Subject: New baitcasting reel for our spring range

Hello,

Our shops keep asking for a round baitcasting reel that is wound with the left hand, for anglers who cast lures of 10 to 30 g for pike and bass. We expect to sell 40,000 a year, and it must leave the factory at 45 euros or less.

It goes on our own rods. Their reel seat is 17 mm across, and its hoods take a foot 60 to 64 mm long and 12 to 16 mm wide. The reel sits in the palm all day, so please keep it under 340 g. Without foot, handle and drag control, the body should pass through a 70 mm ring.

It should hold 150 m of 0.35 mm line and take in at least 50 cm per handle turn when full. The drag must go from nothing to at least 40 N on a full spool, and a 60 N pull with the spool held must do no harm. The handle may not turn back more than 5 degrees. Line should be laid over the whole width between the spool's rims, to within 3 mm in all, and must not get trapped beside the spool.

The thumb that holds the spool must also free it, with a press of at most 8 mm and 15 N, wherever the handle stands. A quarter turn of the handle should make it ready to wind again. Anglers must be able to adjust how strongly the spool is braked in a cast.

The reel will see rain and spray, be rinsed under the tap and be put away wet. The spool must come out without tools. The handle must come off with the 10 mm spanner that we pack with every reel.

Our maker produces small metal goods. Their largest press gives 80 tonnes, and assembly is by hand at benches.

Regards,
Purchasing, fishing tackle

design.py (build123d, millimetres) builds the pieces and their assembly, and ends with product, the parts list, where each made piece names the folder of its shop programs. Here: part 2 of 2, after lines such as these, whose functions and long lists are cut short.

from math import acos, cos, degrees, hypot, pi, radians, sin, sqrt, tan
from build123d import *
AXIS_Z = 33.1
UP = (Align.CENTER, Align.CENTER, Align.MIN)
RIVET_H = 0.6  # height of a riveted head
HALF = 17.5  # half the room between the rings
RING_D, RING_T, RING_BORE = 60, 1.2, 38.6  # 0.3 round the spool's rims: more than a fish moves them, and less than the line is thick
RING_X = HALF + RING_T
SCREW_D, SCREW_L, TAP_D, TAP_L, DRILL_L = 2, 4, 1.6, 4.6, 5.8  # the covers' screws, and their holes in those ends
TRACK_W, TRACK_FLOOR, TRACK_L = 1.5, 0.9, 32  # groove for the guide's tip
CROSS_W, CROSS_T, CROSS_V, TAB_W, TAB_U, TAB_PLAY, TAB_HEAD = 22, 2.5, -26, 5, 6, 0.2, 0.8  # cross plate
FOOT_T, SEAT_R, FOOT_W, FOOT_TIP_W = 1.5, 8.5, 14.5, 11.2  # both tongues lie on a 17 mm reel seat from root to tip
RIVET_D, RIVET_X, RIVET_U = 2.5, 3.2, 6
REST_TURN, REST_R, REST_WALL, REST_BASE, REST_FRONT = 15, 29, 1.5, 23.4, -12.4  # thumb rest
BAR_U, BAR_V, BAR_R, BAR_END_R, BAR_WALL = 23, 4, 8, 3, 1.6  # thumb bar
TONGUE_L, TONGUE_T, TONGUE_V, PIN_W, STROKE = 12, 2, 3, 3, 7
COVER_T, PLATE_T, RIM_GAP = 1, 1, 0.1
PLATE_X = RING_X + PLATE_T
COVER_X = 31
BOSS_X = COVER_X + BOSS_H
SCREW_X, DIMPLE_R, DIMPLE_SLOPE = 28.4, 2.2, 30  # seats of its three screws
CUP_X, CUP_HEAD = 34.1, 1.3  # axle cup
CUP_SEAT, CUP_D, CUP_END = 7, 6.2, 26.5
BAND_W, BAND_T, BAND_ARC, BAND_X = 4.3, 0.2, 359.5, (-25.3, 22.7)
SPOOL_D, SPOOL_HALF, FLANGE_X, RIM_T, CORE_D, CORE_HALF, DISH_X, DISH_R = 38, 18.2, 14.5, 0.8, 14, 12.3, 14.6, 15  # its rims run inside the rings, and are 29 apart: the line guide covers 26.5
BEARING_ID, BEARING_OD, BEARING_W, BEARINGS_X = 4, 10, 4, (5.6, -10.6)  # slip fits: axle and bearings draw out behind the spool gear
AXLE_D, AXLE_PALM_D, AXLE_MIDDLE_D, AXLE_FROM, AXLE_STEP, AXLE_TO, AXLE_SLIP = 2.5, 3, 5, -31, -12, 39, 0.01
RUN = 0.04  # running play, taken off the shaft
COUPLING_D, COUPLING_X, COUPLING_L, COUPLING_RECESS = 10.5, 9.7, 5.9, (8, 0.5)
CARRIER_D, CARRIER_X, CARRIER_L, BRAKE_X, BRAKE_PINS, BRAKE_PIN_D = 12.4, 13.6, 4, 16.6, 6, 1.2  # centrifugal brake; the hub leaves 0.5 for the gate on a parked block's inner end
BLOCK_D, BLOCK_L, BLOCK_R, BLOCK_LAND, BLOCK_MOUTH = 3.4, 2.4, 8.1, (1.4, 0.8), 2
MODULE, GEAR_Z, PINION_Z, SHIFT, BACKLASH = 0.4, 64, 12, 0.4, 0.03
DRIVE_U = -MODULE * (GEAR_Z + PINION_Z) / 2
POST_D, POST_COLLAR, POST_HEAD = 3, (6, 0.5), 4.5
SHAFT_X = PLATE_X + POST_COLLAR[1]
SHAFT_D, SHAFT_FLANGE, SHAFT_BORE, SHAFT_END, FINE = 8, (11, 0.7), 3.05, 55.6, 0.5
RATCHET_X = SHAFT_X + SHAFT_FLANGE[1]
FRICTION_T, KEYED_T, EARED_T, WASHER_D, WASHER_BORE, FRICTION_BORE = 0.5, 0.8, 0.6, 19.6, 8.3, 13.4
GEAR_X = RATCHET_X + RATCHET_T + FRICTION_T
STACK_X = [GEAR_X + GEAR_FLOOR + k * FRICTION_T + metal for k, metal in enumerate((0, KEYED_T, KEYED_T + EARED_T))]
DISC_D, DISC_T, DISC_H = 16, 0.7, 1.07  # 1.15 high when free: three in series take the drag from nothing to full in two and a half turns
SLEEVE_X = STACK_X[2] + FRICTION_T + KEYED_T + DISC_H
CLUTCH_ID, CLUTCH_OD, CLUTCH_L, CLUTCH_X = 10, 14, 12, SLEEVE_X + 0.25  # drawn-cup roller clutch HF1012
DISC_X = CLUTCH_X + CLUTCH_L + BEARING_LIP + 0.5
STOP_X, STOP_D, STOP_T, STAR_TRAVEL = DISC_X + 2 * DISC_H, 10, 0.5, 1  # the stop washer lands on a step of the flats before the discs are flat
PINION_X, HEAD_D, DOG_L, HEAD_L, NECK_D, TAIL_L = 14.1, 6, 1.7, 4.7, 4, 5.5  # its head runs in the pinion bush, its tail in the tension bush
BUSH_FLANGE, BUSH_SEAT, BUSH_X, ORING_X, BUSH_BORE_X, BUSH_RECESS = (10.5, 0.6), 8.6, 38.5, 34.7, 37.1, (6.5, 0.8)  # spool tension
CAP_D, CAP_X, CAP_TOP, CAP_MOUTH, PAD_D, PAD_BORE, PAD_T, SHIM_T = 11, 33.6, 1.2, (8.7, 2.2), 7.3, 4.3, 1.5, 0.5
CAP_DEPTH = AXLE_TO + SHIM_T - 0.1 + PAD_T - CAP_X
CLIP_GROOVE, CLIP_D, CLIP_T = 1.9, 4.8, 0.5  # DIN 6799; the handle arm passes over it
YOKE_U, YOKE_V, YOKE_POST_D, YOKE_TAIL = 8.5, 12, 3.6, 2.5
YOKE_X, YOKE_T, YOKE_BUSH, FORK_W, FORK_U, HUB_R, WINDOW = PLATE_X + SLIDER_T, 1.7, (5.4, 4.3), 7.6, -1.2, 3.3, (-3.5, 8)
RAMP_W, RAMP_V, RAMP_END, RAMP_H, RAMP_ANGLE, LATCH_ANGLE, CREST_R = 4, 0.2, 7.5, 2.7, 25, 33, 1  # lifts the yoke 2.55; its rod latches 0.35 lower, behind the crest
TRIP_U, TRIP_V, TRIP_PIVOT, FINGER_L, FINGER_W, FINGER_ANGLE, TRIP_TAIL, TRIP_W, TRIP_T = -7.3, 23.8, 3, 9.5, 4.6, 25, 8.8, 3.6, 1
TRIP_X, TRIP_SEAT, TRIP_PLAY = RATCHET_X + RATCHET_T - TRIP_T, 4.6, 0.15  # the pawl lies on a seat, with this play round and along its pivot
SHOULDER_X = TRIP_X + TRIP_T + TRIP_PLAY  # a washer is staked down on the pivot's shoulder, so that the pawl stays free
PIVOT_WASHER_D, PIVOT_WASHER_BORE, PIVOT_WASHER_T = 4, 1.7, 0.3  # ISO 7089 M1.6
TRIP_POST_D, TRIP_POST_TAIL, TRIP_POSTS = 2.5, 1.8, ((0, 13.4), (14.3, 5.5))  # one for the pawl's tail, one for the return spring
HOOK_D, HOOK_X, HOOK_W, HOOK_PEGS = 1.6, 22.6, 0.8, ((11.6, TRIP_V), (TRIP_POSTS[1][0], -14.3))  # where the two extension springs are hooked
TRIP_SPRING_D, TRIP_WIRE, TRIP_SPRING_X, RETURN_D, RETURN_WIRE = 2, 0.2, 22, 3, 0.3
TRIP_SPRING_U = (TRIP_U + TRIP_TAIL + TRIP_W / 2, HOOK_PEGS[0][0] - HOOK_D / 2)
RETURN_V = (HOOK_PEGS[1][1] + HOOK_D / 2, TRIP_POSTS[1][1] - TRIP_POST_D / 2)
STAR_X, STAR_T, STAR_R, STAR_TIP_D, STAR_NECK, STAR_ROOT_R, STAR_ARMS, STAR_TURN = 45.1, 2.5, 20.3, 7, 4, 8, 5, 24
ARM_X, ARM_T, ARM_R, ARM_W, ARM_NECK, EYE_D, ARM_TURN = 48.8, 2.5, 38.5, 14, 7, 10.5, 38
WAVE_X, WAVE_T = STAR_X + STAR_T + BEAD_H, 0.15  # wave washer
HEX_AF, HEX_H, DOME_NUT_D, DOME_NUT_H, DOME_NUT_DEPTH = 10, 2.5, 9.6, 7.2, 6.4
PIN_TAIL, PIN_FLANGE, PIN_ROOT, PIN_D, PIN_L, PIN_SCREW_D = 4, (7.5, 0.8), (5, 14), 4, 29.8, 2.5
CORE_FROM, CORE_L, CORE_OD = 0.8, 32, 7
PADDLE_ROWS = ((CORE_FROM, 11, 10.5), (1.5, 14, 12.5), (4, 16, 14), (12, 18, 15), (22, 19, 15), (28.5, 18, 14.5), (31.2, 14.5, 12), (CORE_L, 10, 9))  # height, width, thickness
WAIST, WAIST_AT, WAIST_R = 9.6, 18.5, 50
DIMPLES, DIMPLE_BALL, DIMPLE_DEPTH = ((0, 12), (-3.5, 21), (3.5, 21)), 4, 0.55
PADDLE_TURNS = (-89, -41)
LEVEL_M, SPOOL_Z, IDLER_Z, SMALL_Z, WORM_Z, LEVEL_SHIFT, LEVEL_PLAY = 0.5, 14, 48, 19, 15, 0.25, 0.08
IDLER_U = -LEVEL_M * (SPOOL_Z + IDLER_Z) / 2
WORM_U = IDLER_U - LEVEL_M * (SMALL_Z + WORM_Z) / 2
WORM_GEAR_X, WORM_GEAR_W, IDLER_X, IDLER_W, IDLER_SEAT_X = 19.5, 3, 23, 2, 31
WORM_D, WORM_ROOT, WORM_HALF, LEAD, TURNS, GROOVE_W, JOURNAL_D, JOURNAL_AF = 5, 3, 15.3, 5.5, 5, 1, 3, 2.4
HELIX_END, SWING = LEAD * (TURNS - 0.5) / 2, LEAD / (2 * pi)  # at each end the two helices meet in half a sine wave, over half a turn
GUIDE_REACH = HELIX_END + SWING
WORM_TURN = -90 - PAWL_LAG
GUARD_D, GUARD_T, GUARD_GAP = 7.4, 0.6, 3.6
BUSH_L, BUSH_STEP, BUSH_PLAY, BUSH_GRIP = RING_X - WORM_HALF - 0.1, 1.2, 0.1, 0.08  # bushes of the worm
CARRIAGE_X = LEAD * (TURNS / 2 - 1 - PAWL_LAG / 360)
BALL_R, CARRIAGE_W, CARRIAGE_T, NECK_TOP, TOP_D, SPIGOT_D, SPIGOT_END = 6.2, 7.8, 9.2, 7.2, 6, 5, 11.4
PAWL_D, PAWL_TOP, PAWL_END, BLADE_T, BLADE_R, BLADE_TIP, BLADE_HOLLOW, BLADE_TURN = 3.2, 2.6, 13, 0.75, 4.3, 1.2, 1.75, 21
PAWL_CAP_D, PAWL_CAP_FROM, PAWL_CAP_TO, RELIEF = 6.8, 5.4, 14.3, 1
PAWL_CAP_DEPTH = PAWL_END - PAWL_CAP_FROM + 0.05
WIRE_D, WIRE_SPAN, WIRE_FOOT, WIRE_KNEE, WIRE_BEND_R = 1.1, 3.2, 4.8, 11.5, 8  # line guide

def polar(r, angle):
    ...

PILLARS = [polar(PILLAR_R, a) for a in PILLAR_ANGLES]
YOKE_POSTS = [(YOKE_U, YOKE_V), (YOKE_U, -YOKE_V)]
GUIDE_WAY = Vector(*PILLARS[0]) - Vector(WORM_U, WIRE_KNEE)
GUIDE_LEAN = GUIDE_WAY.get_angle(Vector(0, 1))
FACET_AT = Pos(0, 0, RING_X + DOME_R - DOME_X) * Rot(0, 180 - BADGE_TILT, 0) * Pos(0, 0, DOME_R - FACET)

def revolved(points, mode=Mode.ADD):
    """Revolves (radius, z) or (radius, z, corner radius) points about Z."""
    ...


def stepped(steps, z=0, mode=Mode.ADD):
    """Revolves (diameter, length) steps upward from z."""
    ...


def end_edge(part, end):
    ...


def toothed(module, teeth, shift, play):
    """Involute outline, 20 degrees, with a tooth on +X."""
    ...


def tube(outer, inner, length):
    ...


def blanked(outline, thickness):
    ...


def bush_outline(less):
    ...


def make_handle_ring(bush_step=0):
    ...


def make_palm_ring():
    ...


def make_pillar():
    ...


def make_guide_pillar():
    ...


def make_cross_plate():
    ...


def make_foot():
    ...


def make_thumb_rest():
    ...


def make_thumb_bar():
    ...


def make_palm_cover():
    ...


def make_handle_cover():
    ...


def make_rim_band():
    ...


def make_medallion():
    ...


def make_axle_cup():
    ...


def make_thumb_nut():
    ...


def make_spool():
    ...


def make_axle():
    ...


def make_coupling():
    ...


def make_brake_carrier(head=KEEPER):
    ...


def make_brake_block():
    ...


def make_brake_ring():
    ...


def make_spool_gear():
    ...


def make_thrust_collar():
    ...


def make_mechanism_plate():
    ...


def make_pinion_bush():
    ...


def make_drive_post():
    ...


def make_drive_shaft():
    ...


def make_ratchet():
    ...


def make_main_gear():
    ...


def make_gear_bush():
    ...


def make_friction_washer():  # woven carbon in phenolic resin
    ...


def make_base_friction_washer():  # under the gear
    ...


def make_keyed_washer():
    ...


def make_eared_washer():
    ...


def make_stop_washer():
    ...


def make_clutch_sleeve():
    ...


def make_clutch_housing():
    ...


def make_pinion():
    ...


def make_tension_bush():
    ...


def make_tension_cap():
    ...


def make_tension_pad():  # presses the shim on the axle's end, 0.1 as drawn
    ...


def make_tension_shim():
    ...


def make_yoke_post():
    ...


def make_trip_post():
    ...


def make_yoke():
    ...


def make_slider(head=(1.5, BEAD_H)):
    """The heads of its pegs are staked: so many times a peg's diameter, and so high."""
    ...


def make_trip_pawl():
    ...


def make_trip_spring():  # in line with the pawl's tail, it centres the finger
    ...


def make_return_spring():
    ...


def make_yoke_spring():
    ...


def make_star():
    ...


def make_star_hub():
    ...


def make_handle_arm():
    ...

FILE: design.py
def make_handle_nut():
    with BuildPart() as nut:  # M8 x 0.5 left-hand, for a 10 mm spanner; a nylon patch in its thread locks it
        with BuildSketch():
            RegularPolygon(HEX_AF / 2, 6, major_radius=False)
        extrude(amount=HEX_H)
        Cylinder(DOME_NUT_D / 2, DOME_NUT_H, align=UP)
        chamfer(end_edge(nut, -1), 0.6)
        stepped([(SHAFT_D, DOME_NUT_DEPTH - 2 * FINE), (SHAFT_D - FINE, 2 * FINE)], mode=Mode.SUBTRACT)
    return nut.part


def make_paddle_pin():
    with BuildPart() as pin:
        stepped([(1.3 * PIN_TAIL, 0.9), (PIN_TAIL, ARM_T), PIN_FLANGE, PIN_ROOT, (PIN_D, PIN_L - PIN_FLANGE[1] - PIN_ROOT[1])], -ARM_T - 0.9)
        fillet(end_edge(pin, 0), 0.6)
        stepped([(2.05, 1), (PIN_SCREW_D, 6)], PIN_L - 7, Mode.SUBTRACT)
    return pin.part


def core_outside():
    return [(0, CORE_FROM), (CORE_OD / 2 + 0.3, CORE_FROM), (CORE_OD / 2, CORE_L), (0, CORE_L)]


def make_paddle_core():
    root, bore, head = PIN_ROOT[0] / 2 + 0.08, PIN_D / 2 + 0.08, PIN_SCREW_D + 0.15
    step, seat = CORE_FROM + PIN_ROOT[1] + 0.5, PIN_L - 0.3
    with BuildPart() as core:
        revolved(core_outside())
        revolved([(0, 0), (root + 0.13, 0), (root, step), (bore + 0.13, step), (bore, seat), (head, seat), (head, CORE_L), (0, CORE_L)], Mode.SUBTRACT)
    return core.part


def make_paddle():
    with BuildPart() as paddle:
        for z, width, thickness in PADDLE_ROWS:
            with BuildSketch(Plane.XY.offset(z)):
                Ellipse(width / 2, thickness / 2)
        loft()
        with Locations(*[(0, side * (WAIST / 2 + WAIST_R), WAIST_AT) for side in (1, -1)]):
            Cylinder(WAIST_R, 40, rotation=(0, 90, 0), mode=Mode.SUBTRACT)
        fillet(paddle.faces().filter_by(GeomType.CYLINDER).edges(), 1.5)
        for side in (1, -1):
            for x, z in DIMPLES:
                with Locations((x, side * (WAIST / 2 + (z - WAIST_AT) ** 2 / (2 * WAIST_R) + DIMPLE_BALL - DIMPLE_DEPTH), z)):
                    Sphere(DIMPLE_BALL, mode=Mode.SUBTRACT)
        revolved(core_outside(), Mode.SUBTRACT)
    return paddle.part


# ---- Levelwind

def make_idler():
    with BuildPart() as idler:
        extrude(toothed(LEVEL_M, IDLER_Z, -LEVEL_SHIFT, LEVEL_PLAY), IDLER_W)
        extrude(toothed(LEVEL_M, SMALL_Z, 0, LEVEL_PLAY), IDLER_W + IDLER_X - WORM_GEAR_X)
        Hole(POST_D / 2 + 0.04)
    return idler.part


def make_idler_post():
    collar, journal = IDLER_SEAT_X - COVER_T - IDLER_X - IDLER_W - 0.1, IDLER_W + IDLER_X - WORM_GEAR_X + 0.2
    with BuildPart() as post:
        stepped([(1.5 * YOKE_TAIL, RIVET_H), (YOKE_TAIL, COVER_T), (5, collar), (POST_D, journal), (CLIP_GROOVE, CLIP_T + 0.05), (POST_D, 0.8)], -RIVET_H)
    return post.part


def worm_blank():
    with BuildPart() as blank:
        stepped([(JOURNAL_D, WORM_GEAR_X + WORM_GEAR_W - WORM_HALF), (WORM_D, 2 * WORM_HALF), (JOURNAL_D, RING_X - WORM_HALF - 0.3)], -WORM_GEAR_X - WORM_GEAR_W)
    return blank.part


def make_worm():
    section = Plane.XZ * Pos(WORM_D / 2, 0) * Rectangle(2.4, GROOVE_W)
    with BuildPart() as worm:
        add(worm_blank())
        for hand in (1, -1):
            with BuildPart(mode=Mode.PRIVATE) as groove:
                sweep(section, path=Edge.make_helix(LEAD, LEAD / 2, WORM_D / 2, lefthand=hand < 0), is_frenet=True)
            for k in range(2 * TURNS - 1):
                add(Pos(0, 0, k * LEAD / 2 - HELIX_END) * Rot(0, 0, hand * 90 + k * 180) * groove.part, mode=Mode.SUBTRACT)
        for end in (1, -1):
            loft([Rot(0, 0, a) * Pos(0, 0, end * (HELIX_END + SWING * cos(radians(a)))) * section for a in range(-90, 91, 15)], mode=Mode.SUBTRACT)
        Cylinder(WORM_ROOT / 2, 2 * WORM_HALF)
        with Locations((JOURNAL_AF - JOURNAL_D / 2, 0, -WORM_GEAR_X)):
            Box(2, 4, 4, align=(Align.MIN, Align.CENTER, Align.MAX), mode=Mode.SUBTRACT)
    return worm.part


def make_worm_gear():
    with BuildPart() as gear:  # on a flat of the worm, and shut in by the idler
        extrude(toothed(LEVEL_M, WORM_Z, 0, LEVEL_PLAY), WORM_GEAR_W)
        with BuildSketch():
            Circle(JOURNAL_D / 2 - 0.04)
            split(bisect_by=Plane.YZ.offset(JOURNAL_AF - JOURNAL_D / 2), keep=Keep.BOTTOM)
        extrude(amount=WORM_GEAR_W, mode=Mode.SUBTRACT)
    return gear.part


def make_worm_bush():
    with BuildPart() as bush:  # pressed in the handle ring; its key keeps the guard's opening downward
        extrude(bush_outline(BUSH_PLAY), BUSH_L - RING_T)
        add(Pos(0, 0, BUSH_L - RING_T) * blanked(bush_outline(-BUSH_GRIP), RING_T))
        Hole(JOURNAL_D / 2 + 0.07)
    return bush.part


def make_thrust_bush():
    with BuildPart() as bush:  # its step bears on the palm ring
        add(Pos(0, 0, RING_T) * blanked(bush_outline(BUSH_PLAY), BUSH_L - RING_T))
        extrude(bush_outline(BUSH_STEP + BUSH_PLAY), RING_T)
        Hole(JOURNAL_D / 2 + 0.07)
    return bush.part

GUARD_ARC = 360 - 2 * (90 - degrees(acos(GUARD_GAP / (GUARD_D - 2 * GUARD_T))))


def make_worm_guard():
    with BuildPart() as guard:
        with BuildSketch(Plane.XZ.rotated((0, 0, 90 - GUARD_ARC / 2))):
            with Locations((GUARD_D / 2 - GUARD_T / 2, 0)):
                Rectangle(GUARD_T, 2 * HALF - 0.1)
        revolve(axis=Axis.Z, revolution_arc=GUARD_ARC)
    return guard.part

def carriage_blank():
    with BuildPart() as blank:  # M5 x 0.5 under the ball, for the cap
        Sphere(BALL_R)
        split(bisect_by=Plane.XY.offset(-PAWL_CAP_FROM))
        stepped([(SPIGOT_D, SPIGOT_END - PAWL_CAP_FROM - RELIEF), (SPIGOT_D - 0.7, RELIEF), (TOP_D, NECK_TOP + PAWL_CAP_FROM)], -SPIGOT_END)
        chamfer([end_edge(blank, 0), end_edge(blank, -1)], 0.3)
        stepped([(PAWL_D, SPIGOT_END)], -SPIGOT_END, Mode.SUBTRACT)
    return blank.part


def make_carriage():
    with BuildPart() as carriage:
        add(carriage_blank())
        Box(CARRIAGE_W, CARRIAGE_T, 30, mode=Mode.INTERSECT)
        Cylinder(GUARD_D / 2 + 0.1, 20, rotation=(0, 90, 0), mode=Mode.SUBTRACT)
        with Locations((0, 0, NECK_TOP)):
            with GridLocations(WIRE_SPAN, 0, 2, 1):
                Hole(WIRE_D / 2 + 0.025, NECK_TOP - WIRE_FOOT + 0.2)
    return carriage.part


WIRE_RISE = GUIDE_WAY.length - TRACK_FLOOR - 0.3 - WIRE_D / 2 - WIRE_SPAN / 2  # from the knee to the middle of the hairpin


def make_line_guide():
    lean = Vector(0, *polar(1, 90 - GUIDE_LEAN))
    with BuildPart() as guide:  # its legs spring to the span of the carriage's holes, and are soldered there
        with BuildLine():
            for x in (-WIRE_SPAN / 2, WIRE_SPAN / 2):
                knee = Vector(x, 0, WIRE_KNEE)
                FilletPolyline((x, 0, WIRE_FOOT), knee, knee + WIRE_RISE * lean, radius=WIRE_BEND_R)
            top = Vector(0, 0, WIRE_KNEE) + WIRE_RISE * lean
            ThreePointArc(top - (WIRE_SPAN / 2, 0, 0), top + WIRE_SPAN / 2 * lean, top + (WIRE_SPAN / 2, 0, 0))
        with BuildSketch(Plane((-WIRE_SPAN / 2, 0, WIRE_FOOT))):
            Circle(WIRE_D / 2)
        sweep()
    return guide.part


def make_pawl():
    with BuildPart() as pawl:  # the origin lies on the worm's axis
        stepped([(PAWL_D - RUN, PAWL_END - BLADE_TIP)], -PAWL_END)
        for side in (1, -1):  # the blade is a boat, pointed at both ends to find its way over the crossings
            with BuildSketch(Plane.XY.offset(-PAWL_TOP)):
                Circle(PAWL_D)
                with Locations((side * (BLADE_R - BLADE_T / 2), 0)):
                    Circle(BLADE_R, mode=Mode.SUBTRACT)
            extrude(amount=PAWL_TOP, mode=Mode.SUBTRACT)
        with Locations((0, 0, 2 - BLADE_HOLLOW)):
            Cylinder(2, 4, rotation=(0, 90, 0), mode=Mode.SUBTRACT)
    return pawl.part


def make_pawl_cap():
    length = PAWL_CAP_TO - PAWL_CAP_FROM
    with BuildPart() as cap:
        Cylinder(PAWL_CAP_D / 2, length, align=UP)
        chamfer(end_edge(cap, -1), 0.4)
        stepped([(SPIGOT_D, PAWL_CAP_DEPTH - 0.8), (SPIGOT_D - 0.5, 0.8)], mode=Mode.SUBTRACT)
        with Locations((0, 0, length)):
            Box(PAWL_CAP_D, 1, 1.4, mode=Mode.SUBTRACT)
    return cap.part


# ---- Bought parts

def make_screw(d, length):  # ISO 7045
    with BuildPart() as screw:
        revolved([(0, -length), (d / 2, -length), (d / 2, 0), (d, 0), (d, 0.8 * d, 0.45 * d), (0, 0.8 * d)])
        with Locations((0, 0, 0.8 * d)):
            with PolarLocations(0, 2, angular_range=180):
                Box(1.1 * d, 0.25 * d, 0.9 * d, mode=Mode.SUBTRACT)
    return screw.part


def make_rivet():
    grip, r = CROSS_T + FOOT_T, 0.88 * RIVET_D
    with BuildPart() as rivet:
        revolved([(0, 1.5), (r, 1.5, 1.4), (r, 0), (RIVET_D / 2, 0), (RIVET_D / 2, -grip), (r, -grip), (r, -grip - 1.5, 1.4), (0, -grip - 1.5)])
    return rivet.part


def make_clip():  # DIN 6799
    with BuildSketch() as outline:
        Circle(CLIP_D / 2)
        Circle(CLIP_GROOVE / 2, mode=Mode.SUBTRACT)
        Polygon((0, -0.75), (CLIP_D / 2, -1.15), (CLIP_D / 2, 1.15), (0, 0.75), align=None, mode=Mode.SUBTRACT)
    return blanked(outline.sketch, CLIP_T)


def make_disc_spring():
    with BuildPart() as disc:
        revolved([(4.1, 0), (DISC_D / 2, DISC_H - DISC_T), (DISC_D / 2, DISC_H), (4.1, DISC_T)])
    return disc.part


def make_wave_washer():  # keeps a slackened star from spinning
    rise = (ARM_X - WAVE_X - WAVE_T) / 2
    rims = [Edge.make_spline([(*polar(d / 2, a), rise * (1 + cos(radians(3 * a)))) for a in range(0, 360, 10)], periodic=True) for d in (8.2, 14)]
    with BuildPart() as washer:
        extrude(Face.make_surface_from_curves(*rims), WAVE_T, dir=(0, 0, 1))
    return washer.part


def make_o_ring():
    with BuildPart() as ring:
        Torus(4, 0.5)
    return ring.part


def at(x, u=0, v=0, turn=0, flip=False):
    """A place in the reel: x along the spool, u rearward and v upward of its axis."""
    return Pos(x, u, AXIS_Z + v) * Plane.YZ.location * Rot(0, 0, turn) * Rot(180 * flip, 0, 0)


def crank(x, r=0, turn=0, flip=False):
    u, v = polar(r, ARM_TURN)
    return at(x, DRIVE_U + u, v, ARM_TURN + turn, flip)


def point(x, u=0, v=0):
    return [x, u, AXIS_Z + v]


if __name__ == "__main__":
    SPOOL_TURN = 180 / PINION_Z
    carriage = Pos(point(CARRIAGE_X, WORM_U))
    pillar, post, spring, band, nut = make_pillar(), make_yoke_post(), make_yoke_spring(), make_rim_band(), make_thumb_nut()
    pin, core, paddle, block, friction = make_paddle_pin(), make_paddle_core(), make_paddle(), make_brake_block(), make_friction_washer()
    screw, rivet, clip, disc, keyed = make_screw(SCREW_D, SCREW_L), make_rivet(), make_clip(), make_disc_spring(), make_keyed_washer()
    inner, outer = tube(5.6, BEARING_ID, BEARING_W), tube(BEARING_OD, 5.7, BEARING_W)
    trip_post, pin_screw, ends = make_trip_post(), make_screw(PIN_SCREW_D, 5), list(zip((ARM_R, -ARM_R), PADDLE_TURNS))
    assembly = Compound(children=[
        at(-HALF) * make_palm_ring(),  # Palm ring
        at(HALF) * make_handle_ring(),  # Handle ring
        at(0, *PILLARS[0], 270 - GUIDE_LEAN) * make_guide_pillar(),  # Guide pillar
        *[at(0, *p) * pillar for p in PILLARS[1:]],  # Pillar
        Pos(point(0, 0, CROSS_V)) * make_cross_plate(),  # Cross plate
        Pos(point(0, 0, CROSS_V)) * make_foot(),  # Foot
        *[Pos(point(x, u, CROSS_V + CROSS_T)) * rivet for x in (-RIVET_X, RIVET_X) for u in (-RIVET_U, RIVET_U)],  # Rivet
        at(0, turn=REST_TURN) * make_thumb_rest(),  # Thumb rest
        at(0, BAR_U) * make_thumb_bar(),  # Thumb bar
        at(-RING_X) * make_palm_cover(),  # Palm cover
        at(RING_X) * make_handle_cover(),  # Handle cover
        *[at(x, turn=-90) * band for x in BAND_X],  # Rim band
        at(-RING_X) * FACET_AT * make_medallion(),  # Medallion
        at(-CUP_X) * make_axle_cup(),  # Axle cup
        *[at(-SCREW_X, *p, flip=True) * screw for p in PILLARS],  # Cover screw
        *[at(COVER_X, *p) * screw for p in YOKE_POSTS],  # Cover screw
        *[at(COVER_X, *p) * nut for p in PILLARS],  # Thumb nut
        at(0, turn=180 / SPOOL_Z) * make_spool(),  # Spool
        at(0) * make_axle(),  # Axle
        *[at(x) * inner for x in BEARINGS_X],  # Bearing inner ring
        *[at(x) * outer for x in BEARINGS_X],  # Bearing outer ring
        at(COUPLING_X, turn=SPOOL_TURN) * make_coupling(),  # Coupling
        at(CARRIER_X) * make_brake_carrier(),  # Brake carrier
        *[at(BRAKE_X, turn=k * 360 / BRAKE_PINS) * Pos(BLOCK_R, 0) * Rot(0, 90, 0) * block for k in range(BRAKE_PINS)],  # Brake block
        at(RING_X) * make_brake_ring(),  # Brake ring
        at(-DISH_X, turn=180 / SPOOL_Z, flip=True) * make_spool_gear(),  # Spool gear
        at(-CUP_END) * make_thrust_collar(),  # Thrust collar
        at(RING_X) * make_mechanism_plate(),  # Mechanism plate
        at(RING_X) * make_pinion_bush(),  # Pinion bush
        at(PLATE_X, DRIVE_U) * make_drive_post(),  # Drive post
        crank(SHAFT_X) * make_drive_shaft(),  # Drive shaft
        crank(RATCHET_X) * make_ratchet(),  # Ratchet
        crank(GEAR_X - FRICTION_T) * make_base_friction_washer(),  # Base friction washer
        crank(GEAR_X) * make_gear_bush(),  # Gear bush
        at(GEAR_X, DRIVE_U) * make_main_gear(),  # Main gear
        *[crank(x) * friction for x in STACK_X],  # Friction washer
        *[crank(x + FRICTION_T) * keyed for x in STACK_X[::2]],  # Keyed washer
        at(STACK_X[1] + FRICTION_T, DRIVE_U) * make_eared_washer(),  # Eared washer
        crank(SLEEVE_X) * make_clutch_sleeve(),  # Clutch sleeve
        at(CLUTCH_X, DRIVE_U) * tube(CLUTCH_OD, CLUTCH_ID, CLUTCH_L),  # Roller clutch
        at(CLUTCH_X, DRIVE_U) * make_clutch_housing(),  # Clutch housing
        *[crank(SLEEVE_X, flip=True) * disc, crank(DISC_X) * disc, crank(STOP_X, flip=True) * disc],  # Disc spring
        crank(STOP_X) * make_stop_washer(),  # Stop washer
        at(PINION_X, turn=SPOOL_TURN) * make_pinion(),  # Pinion
        at(BOSS_X) * make_tension_bush(),  # Tension bush
        at(ORING_X) * make_o_ring(),  # O-ring
        at(CAP_X) * make_tension_cap(),  # Tension cap
        at(CAP_X + CAP_DEPTH - PAD_T) * make_tension_pad(),  # Tension pad
        at(AXLE_TO) * make_tension_shim(),  # Tension shim
        *[at(PLATE_X, *p) * post for p in YOKE_POSTS],  # Yoke post
        at(YOKE_X) * make_yoke(),  # Yoke
        at(PLATE_X) * make_slider(),  # Slider
        *[at(PLATE_X, *p) * trip_post for p in TRIP_POSTS],  # Trip post
        at(TRIP_X, TRIP_U, TRIP_V) * make_trip_pawl(),  # Trip pawl
        at(SHOULDER_X, TRIP_U, TRIP_V) * tube(PIVOT_WASHER_D, PIVOT_WASHER_BORE, PIVOT_WASHER_T),  # Pivot washer
        at(TRIP_SPRING_X, TRIP_SPRING_U[0], TRIP_V) * Rot(0, 90, 0) * make_trip_spring(),  # Trip spring
        at(HOOK_X, TRIP_POSTS[1][0], RETURN_V[0]) * Rot(-90, 0, 0) * make_return_spring(),  # Return spring
        *[at(YOKE_X + YOKE_T, *p) * spring for p in YOKE_POSTS],  # Yoke spring
        at(STAR_X, DRIVE_U, 0, STAR_TURN) * make_star(),  # Star
        at(STAR_X, DRIVE_U) * make_star_hub(),  # Star hub
        crank(WAVE_X) * make_wave_washer(),  # Wave washer
        crank(ARM_X) * make_handle_arm(),  # Handle arm
        crank(ARM_X + ARM_T) * make_handle_nut(),  # Handle nut
        *[crank(ARM_X + ARM_T, r) * pin for r, _ in ends],  # Paddle pin
        *[crank(ARM_X + ARM_T + 0.15, r, turn) * core for r, turn in ends],  # Paddle core
        *[crank(ARM_X + ARM_T + 0.15, r, turn) * paddle for r, turn in ends],  # Paddle
        *[crank(ARM_X + ARM_T + PIN_L, r) * pin_screw for r, _ in ends],  # Paddle screw
        *[at(SHAFT_END + 0.1, DRIVE_U) * clip, at(0.1 - WORM_GEAR_X, IDLER_U) * clip],  # Clip
        at(-IDLER_X - IDLER_W, IDLER_U) * make_idler(),  # Idler
        at(-IDLER_SEAT_X, IDLER_U) * make_idler_post(),  # Idler post
        at(0, WORM_U, 0, WORM_TURN) * make_worm(),  # Worm
        at(-WORM_GEAR_X - WORM_GEAR_W, WORM_U, 0, WORM_TURN) * make_worm_gear(),  # Worm gear
        at(RING_X - BUSH_L, WORM_U) * make_worm_bush(),  # Worm bush
        at(-RING_X, WORM_U) * make_thrust_bush(),  # Thrust bush
        at(0, WORM_U) * make_worm_guard(),  # Worm guard
        carriage * make_carriage(),  # Carriage
        carriage * make_line_guide(),  # Line guide
        carriage * Rot(0, 0, BLADE_TURN) * make_pawl(),  # Pawl
        carriage * Pos(0, 0, -PAWL_CAP_FROM) * Rot(180, 0, 0) * make_pawl_cap(),  # Pawl cap
    ])

    CHROME, STEEL, BLACK, WHITE = "chrome", "stainless steel", "black plastic", "white plastic"
    SHEET, TURNED, S304, POM = "brass C260", "brass C360", "stainless steel 304", "acetal (POM)"
    made = {
        (SHEET, CHROME): ["Palm ring", "Handle ring", "Cross plate", "Axle cup", "Clutch housing", "Tension bush", "Star", "Star hub", "Worm guard", "Thumb nut"],
        (SHEET, "nickel"): ["Mechanism plate", "Brake ring"],
        (TURNED, CHROME): ["Tension cap", "Handle nut", "Worm", "Carriage", "Pawl cap"],
        ("phosphor bronze", "bronze"): ["Pinion bush", "Gear bush", "Thrust collar", "Tension shim"],
        ("zinc", "nickel"): ["Slider"],
        (S304, "polished stainless steel"): ["Foot", "Handle arm", "Line guide"],
        (S304, STEEL): ["Guide pillar", "Pillar", "Paddle pin", "Drive post", "Yoke post", "Trip post", "Idler post", "Eared washer", "Yoke spring", "Trip spring", "Return spring"],
        ("stainless spring steel 301", STEEL): ["Ratchet", "Trip pawl", "Keyed washer", "Stop washer"],
        ("stainless steel 420", STEEL): ["Axle", "Pawl", "Drive shaft", "Main gear", "Pinion", "Coupling"],  # hardened: the full drag puts about 400 MPa on the teeth
        ("bearing steel 100Cr6", CHROME): ["Clutch sleeve"],
        ("aluminium 5052-H32", "black anodised"): ["Palm cover", "Handle cover"],
        ("aluminium 6061-T6", "black anodised"): ["Spool"],
        ("aluminium 1050-H14", "polished aluminium"): ["Rim band", "Medallion"],
        (POM, BLACK): ["Thumb rest", "Thumb bar", "Yoke", "Brake carrier", "Worm bush", "Thrust bush"],
        (POM, WHITE): ["Spool gear", "Idler", "Worm gear"],
        ("PA6", WHITE): ["Brake block"],
        ("PP", BLACK): ["Paddle core"],
        ("TPE", BLACK): ["Paddle"],
        ("rubber NBR", "black rubber"): ["Tension pad"],
        ("phenolic laminate", "black"): ["Base friction washer", "Friction washer"],
    }
    pieces = {name: {"folder": name.lower().replace(" ", "_"), "material": material, "finish": finish} for (material, finish), names in made.items() for name in names}
    for name in ("Guide pillar", "Pillar", "Cross plate", "Axle cup", "Clutch housing", "Tension bush", "Drive post", "Yoke post", "Idler post", "Star hub", "Paddle pin",
                 "Trip post", "Pinion bush", "Slider", "Thumb nut", "Brake carrier"):
        pieces[name]["set"] = True
    pieces["Rim band"]["flexible"] = True

    bearing = {"bought": "ball bearing 4 x 10 x 4, stainless", "material": "stainless steel 440C", "finish": STEEL}

    pieces |= {
        "Bearing inner ring": bearing | {"grams": 0.4},
        "Bearing outer ring": bearing | {"grams": 1},
        "Roller clutch": {"bought": "one-way drawn cup roller clutch HF1012, stainless, 10 x 14 x 12, 5.3 N m", "material": "stainless steel 440C", "finish": STEEL, "grams": 4},
        "Disc spring": {"bought": "disc spring 16 x 8.2 x 0.7, 1.15 high, 600 N", "material": "stainless spring steel 301", "finish": STEEL, "grams": 0.8, "flexible": True},
        "Wave washer": {"bought": "wave spring washer 8 x 14 x 0.15, for 8 mm shaft, 25 N", "material": "stainless spring steel 301", "finish": STEEL, "grams": 0.1, "flexible": True},
        "Pivot washer": {"bought": "plain washer 1.7 x 4 x 0.3, stainless, ISO 7089", "material": S304, "finish": STEEL, "grams": 0.025},
        "O-ring": {"bought": "ORING 7x1", "material": "rubber NBR"},
        "Clip": {"bought": "DIN6799 1.9", "finish": STEEL},
        "Rivet": {"bought": "RIVET 2.5x4", "finish": STEEL},
        "Cover screw": {"bought": f"ISO7045 M{SCREW_D}x{SCREW_L}", "finish": STEEL},
        "Paddle screw": {"bought": "ISO7045 M2.5x5", "finish": STEEL},
    }

    def copies(name, *numbers):
        return [f"{name}-{k}" for k in numbers]

    def one(*names):
        return [f"{name}-1" for name in names]

    def put(names, way, travel=40):
        return {"put": [n if n[0] == "@" or n[-1].isdigit() else f"{n}-1" for n in names.split(", ")], "from": way, "travel": travel}

    def hinge(name, on, place, **more):
        return {"name": name, "type": "hinge", "on": on, "moves": name, "at": place, "axis": OUT} | more

    OUT, IN, TOP, BELOW, FRONT = [1, 0, 0], [-1, 0, 0], [0, 0, 1], [0, 0, -1], [0, -1, 0]
    HOME = 360 * STAR_TRAVEL / FINE
    pillars = ["Guide pillar-1", "Pillar-1", "Pillar-2"]
    product = {
        "name": "Round baitcasting reel",
        "yearly": 40000,
        "pieces": pieces,
        "bodies": {
            "frame": one("Palm ring"),  # the axle is not fast in it, but floats between its cup and the tension pad
            # The main gear and the eared washer slip when the line outpulls the drag, and the sleeve slides under the star
            "crank": one("Drive shaft", "Ratchet", "Base friction washer", "Gear bush", "Main gear", "Eared washer", "Clutch sleeve", "Wave washer", "Handle arm", "Handle nut")
            + copies("Friction washer", 1, 2, 3) + copies("Keyed washer", 1, 2) + copies("Disc spring", 1, 2, 3) + copies("Paddle pin", 1, 2) + copies("Paddle screw", 1, 2),
            "stop washer": one("Stop washer"),
            "star": one("Star", "Star hub"),
            "upper paddle": ["Paddle core-1", "Paddle-1"],
            "lower paddle": ["Paddle core-2", "Paddle-2"],
            "spool": one("Spool", "Coupling", "Brake carrier", "Spool gear", "Thrust collar") + copies("Bearing outer ring", 1, 2) + copies("Brake block", *range(1, BRAKE_PINS + 1)),  # the blocks fly out along their pins
            "thumb bar": one("Thumb bar", "Slider", "Pivot washer"),
            "trip pawl": one("Trip pawl"),
            "yoke": one("Yoke"),
            "pinion": one("Pinion"),
            "idler": one("Idler"),
            "worm": one("Worm", "Worm gear"),
            "carriage": one("Carriage", "Line guide", "Pawl", "Pawl cap"),  # the pawl swivels in it
            "tension cap": one("Tension cap", "Tension pad"),
        },
        "joins": [
            *[[p, ring, "stake"] for p in [*pillars, "Cross plate-1"] for ring in one("Palm ring", "Handle ring")],
            ["Rim band-1", "Palm cover-1", "glue"], ["Rim band-2", "Handle cover-1", "glue"], ["Medallion-1", "Palm cover-1", "glue"],
            ["Axle cup-1", "Palm cover-1", "stake"], ["Idler post-1", "Palm cover-1", "stake"],
            ["Clutch housing-1", "Handle cover-1", "stake"], ["Tension bush-1", "Handle cover-1", "stake"], ["Roller clutch-1", "Clutch housing-1", "press"],
            *[[p, plate, "stake"] for p in ("Drive post-1", "Yoke post-1", "Yoke post-2", "Trip post-1", "Trip post-2") for plate in one("Mechanism plate", "Brake ring")],
            ["Pinion bush-1", "Mechanism plate-1", "stake"], ["Slider-1", "Pivot washer-1", "stake"], ["Worm bush-1", "Handle ring-1", "press"],
            ["Coupling-1", "Spool-1", "press"], ["Spool gear-1", "Spool-1", "press"], ["Thrust collar-1", "Spool gear-1", "press"],
            ["Brake carrier-1", "Coupling-1", "press"], ["Star hub-1", "Star-1", "stake"], ["Worm gear-1", "Worm-1", "press"], ["Line guide-1", "Carriage-1", "solder"],
            *[[f"Paddle pin-{k}", "Handle arm-1", "stake"] for k in (1, 2)],
            *[[f"Paddle-{k}", f"Paddle core-{k}", "overmould"] for k in (1, 2)],
        ],
        "joints": [
            hinge("crank", "frame", point(SHAFT_X, DRIVE_U)),  # forward only: the roller clutch locks it backward
            hinge("star", "crank", point(STAR_X, DRIVE_U), type="screw", pitch=-FINE, range=[-460, HOME], holds_by=["Wave washer-1", "Star hub-1"]),
            {"name": "stop washer", "type": "slide", "on": "crank", "moves": "stop washer", "at": point(STOP_X, DRIVE_U), "axis": OUT, "range": [-STAR_TRAVEL, 0.65]},
            *[hinge(name, "crank", list(crank(ARM_X, r).position)) for name, r in (("upper paddle", ARM_R), ("lower paddle", -ARM_R))],
            hinge("spool", "frame", point(0)),
            {"name": "thumb bar", "type": "slide", "on": "frame", "moves": "thumb bar", "at": point(0, BAR_U, BAR_V), "axis": BELOW, "range": [0, STROKE], "holds_by": ["Yoke-1", "Slider-1"]},
            hinge("trip pawl", "thumb bar", point(TRIP_X, TRIP_U, TRIP_V), range=[-25, 20]),
            {"name": "yoke", "type": "slide", "on": "frame", "moves": "yoke", "at": point(YOKE_X, YOKE_U), "axis": OUT, "range": [0, RAMP_H]},
            hinge("pinion", "yoke", point(GEAR_X)),
            hinge("idler", "frame", point(-IDLER_X, IDLER_U)),
            hinge("worm", "frame", point(0, WORM_U)),
            {"name": "carriage", "type": "slide", "on": "frame", "moves": "carriage", "at": point(CARRIAGE_X, WORM_U), "axis": OUT, "range": [-GUIDE_REACH - CARRIAGE_X, GUIDE_REACH - CARRIAGE_X]},
            hinge("tension cap", "frame", point(CAP_X), type="screw", pitch=FINE, range=[-240, 1950], comes_out=True, holds_by=["O-ring-1", "Tension cap-1"]),
        ],
        "stops": [{"joint": "thumb bar", "at": end, "between": ["Thumb bar-1", "Handle ring-1"]} for end in (0, STROKE)]
        + [{"joint": "stop washer", "at": -STAR_TRAVEL, "between": ["Stop washer-1", "Drive shaft-1"]}, {"joint": "star", "at": HOME, "between": ["Star hub-1", "Stop washer-1"]}],
        "couples": [
            {"follows": "pinion", "drive": "crank", "ratio": -GEAR_Z / PINION_Z, "between": ["Pinion-1", "Main gear-1"]},
            {"follows": "spool", "drive": "pinion", "ratio": 1, "between": ["Coupling-1", "Pinion-1"]},  # a dog clutch, open while the thumb bar is down
            {"follows": "idler", "drive": "spool", "ratio": -SPOOL_Z / IDLER_Z, "between": ["Idler-1", "Spool gear-1"]},
            {"follows": "worm", "drive": "idler", "ratio": -SMALL_Z / WORM_Z, "between": ["Worm gear-1", "Idler-1"]},
            {"follows": "carriage", "drive": "worm", "ratio": LEAD / 360, "left": True, "between": ["Pawl-1", "Worm-1"]},  # at each end it returns in the other groove
        ],
        "followers": [{"joint": "yoke", "between": ["Yoke-1", "Slider-1"], "toward": -1}, {"joint": "stop washer", "between": ["Stop washer-1", "Star hub-1"], "toward": 1}],
        "springs": [{"copy": f"Yoke spring-{k + 1}", "from": ["yoke", point(YOKE_X + YOKE_T, *p)], "to": ["frame", point(COVER_X - COVER_T, *p)]} for k, p in enumerate(YOKE_POSTS)]
        + [{"copy": name, "from": ["crank", point(DISC_X, DRIVE_U)], "to": ["stop washer", point(STOP_X, DRIVE_U)]} for name in copies("Disc spring", 2, 3)]  # the inner disc takes a third of the travel
        + [{"copy": "Trip spring-1", "from": ["trip pawl", point(TRIP_SPRING_X, TRIP_SPRING_U[0], TRIP_V)], "to": ["thumb bar", point(TRIP_SPRING_X, TRIP_SPRING_U[1], TRIP_V)]},
           {"copy": "Return spring-1", "from": ["thumb bar", point(HOOK_X, TRIP_POSTS[1][0], RETURN_V[0])], "to": ["frame", point(HOOK_X, TRIP_POSTS[1][0], RETURN_V[1])]}],
        "bends": [["Tension pad-1", "Tension shim-1"], ["Wave washer-1", "Star hub-1"], ["Disc spring-3", "Star hub-1"]],
        "order": [
            {"group": "foot", "steps": [put("Cross plate", TOP), put("Foot", BELOW), put("Rivet-1, Rivet-2, Rivet-3, Rivet-4", TOP)]},
            {"group": "levelwind", "steps": [put("Carriage", TOP), put("Line guide", TOP), put("Worm guard", IN, 50)]},
            {"group": "palm side", "steps": [put("Palm cover", IN), put("Axle cup", IN), put("Idler post", OUT), put("Idler", OUT), put("Clip-2", FRONT, 8), put("Medallion", IN), put("Rim band-1", IN)]},
            {"group": "brake", "steps": [put("Brake carrier", OUT), *[put(f"Brake block-{k + 1}", [0, *polar(1, k * 360 / BRAKE_PINS)], 15) for k in range(BRAKE_PINS)]]},
            {"group": "spool", "steps": [put("Spool", TOP), put("Coupling", OUT), put("@brake", OUT), put("Bearing inner ring-1, Bearing outer ring-1", IN), put("Axle", IN, 80),
                                         put("Bearing inner ring-2, Bearing outer ring-2", IN), put("Spool gear", IN), put("Thrust collar", IN)]},
            {"group": "cap", "steps": [put("Tension cap", OUT), put("Tension pad", IN), put("Tension shim", IN)]},
            {"group": "trip", "steps": [put("Trip pawl", OUT), put("Trip spring", OUT)]},
            {"group": "slider", "steps": [put("Slider", OUT), put("@trip", OUT), put("Pivot washer", OUT)]},
            {"group": "fork", "steps": [put("Yoke", OUT), put("Pinion", FRONT)]},
            {"group": "cover", "steps": [put("Handle cover", OUT), put("Clutch housing", IN), put("Tension bush", IN), put("Roller clutch", IN), put("Rim band-2", OUT),
                                         put("Thumb nut-1, Thumb nut-2, Thumb nut-3", OUT), put("O-ring", OUT), put("@cap", OUT)]},
            {"group": "star", "steps": [put("Star hub", IN), put("Star", OUT)]},
            *[{"group": f"paddle {k}", "steps": [put(f"Paddle core-{k}", IN), put(f"Paddle-{k}", OUT)]} for k in (1, 2)],
            {"group": "handle", "steps": [put("Handle arm", IN), put("Paddle pin-1, Paddle pin-2", OUT), put("@paddle 1", OUT), put("@paddle 2", OUT), put("Paddle screw-1, Paddle screw-2", OUT)]},
            {"group": "handle side", "steps": [
                put("Mechanism plate", OUT), put("Pinion bush", IN), put("Brake ring", IN), put("Drive post, Yoke post-1, Yoke post-2, Trip post-1, Trip post-2", OUT),
                *[put(name, OUT, 45) for name in ("@slider", "Return spring", "@fork", "Yoke spring-1, Yoke spring-2", "Drive shaft", "Ratchet", "Base friction washer", "Gear bush", "Main gear",
                                                  "Friction washer-1", "Keyed washer", "Friction washer-2", "Eared washer", "Friction washer-3", "Keyed washer-2", "Disc spring-1", "Clutch sleeve",
                                                  "@cover", "Cover screw-4, Cover screw-5", "Disc spring-2", "Disc spring-3", "Stop washer", "@star", "Wave washer")],
                put("Clip-1", FRONT, 10), put("@handle", OUT, 45), put("Handle nut", OUT)]},
            put("Palm ring", IN), put(", ".join(pillars), OUT, 65), put("@foot", OUT), put("Thumb bar, Thumb rest", OUT, 60), put("Handle ring", OUT),
            put("@levelwind", [0, *(-GUIDE_WAY.normalized()).to_tuple()[:2]]), put("Thrust bush", OUT, 45), put("Worm", OUT, 50), put("Worm bush", OUT), put("Worm gear", IN),
            {"put": ["Pawl-1"], "path": [[0, 0, -11], [0, -25, 0]]}, {"put": ["Pawl cap-1"], "path": [[0, 0, -8], [0, -25, 0]]},
            put("@palm side", IN), put("Cover screw-1, Cover screw-2, Cover screw-3", IN), put("@spool", OUT, 70), put("@handle side", OUT),
        ],
        "show": [{"move": {"thumb bar": STROKE}, "seconds": 0.8}, {"move": {"crank": 8.5, "trip pawl": -2.8}, "seconds": 0.2},
                 {"move": {"crank": 18.5, "trip pawl": -12.6, "thumb bar": 5.6}, "seconds": 0.2}, {"move": {"trip pawl": 0, "thumb bar": 0}, "seconds": 0.2},
                 {"move": {"crank": 600}, "seconds": 3.8, "steady": True}, {"move": {"star": 360}, "seconds": 0.8}],
        "spec": {"grams": 300, "work": [{"drive": "thumb bar", "by": "finger", "out": "yoke", "travel": 2.3}], "loads": [{"on": "Spool-1", "newtons": 60, "way": FRONT}, {"joint": "spool", "newton_metres": 0.95}, {"joint": "carriage", "newtons": 10}]},
        "stands": False,
        "mounted": ["Foot-1"],
    }
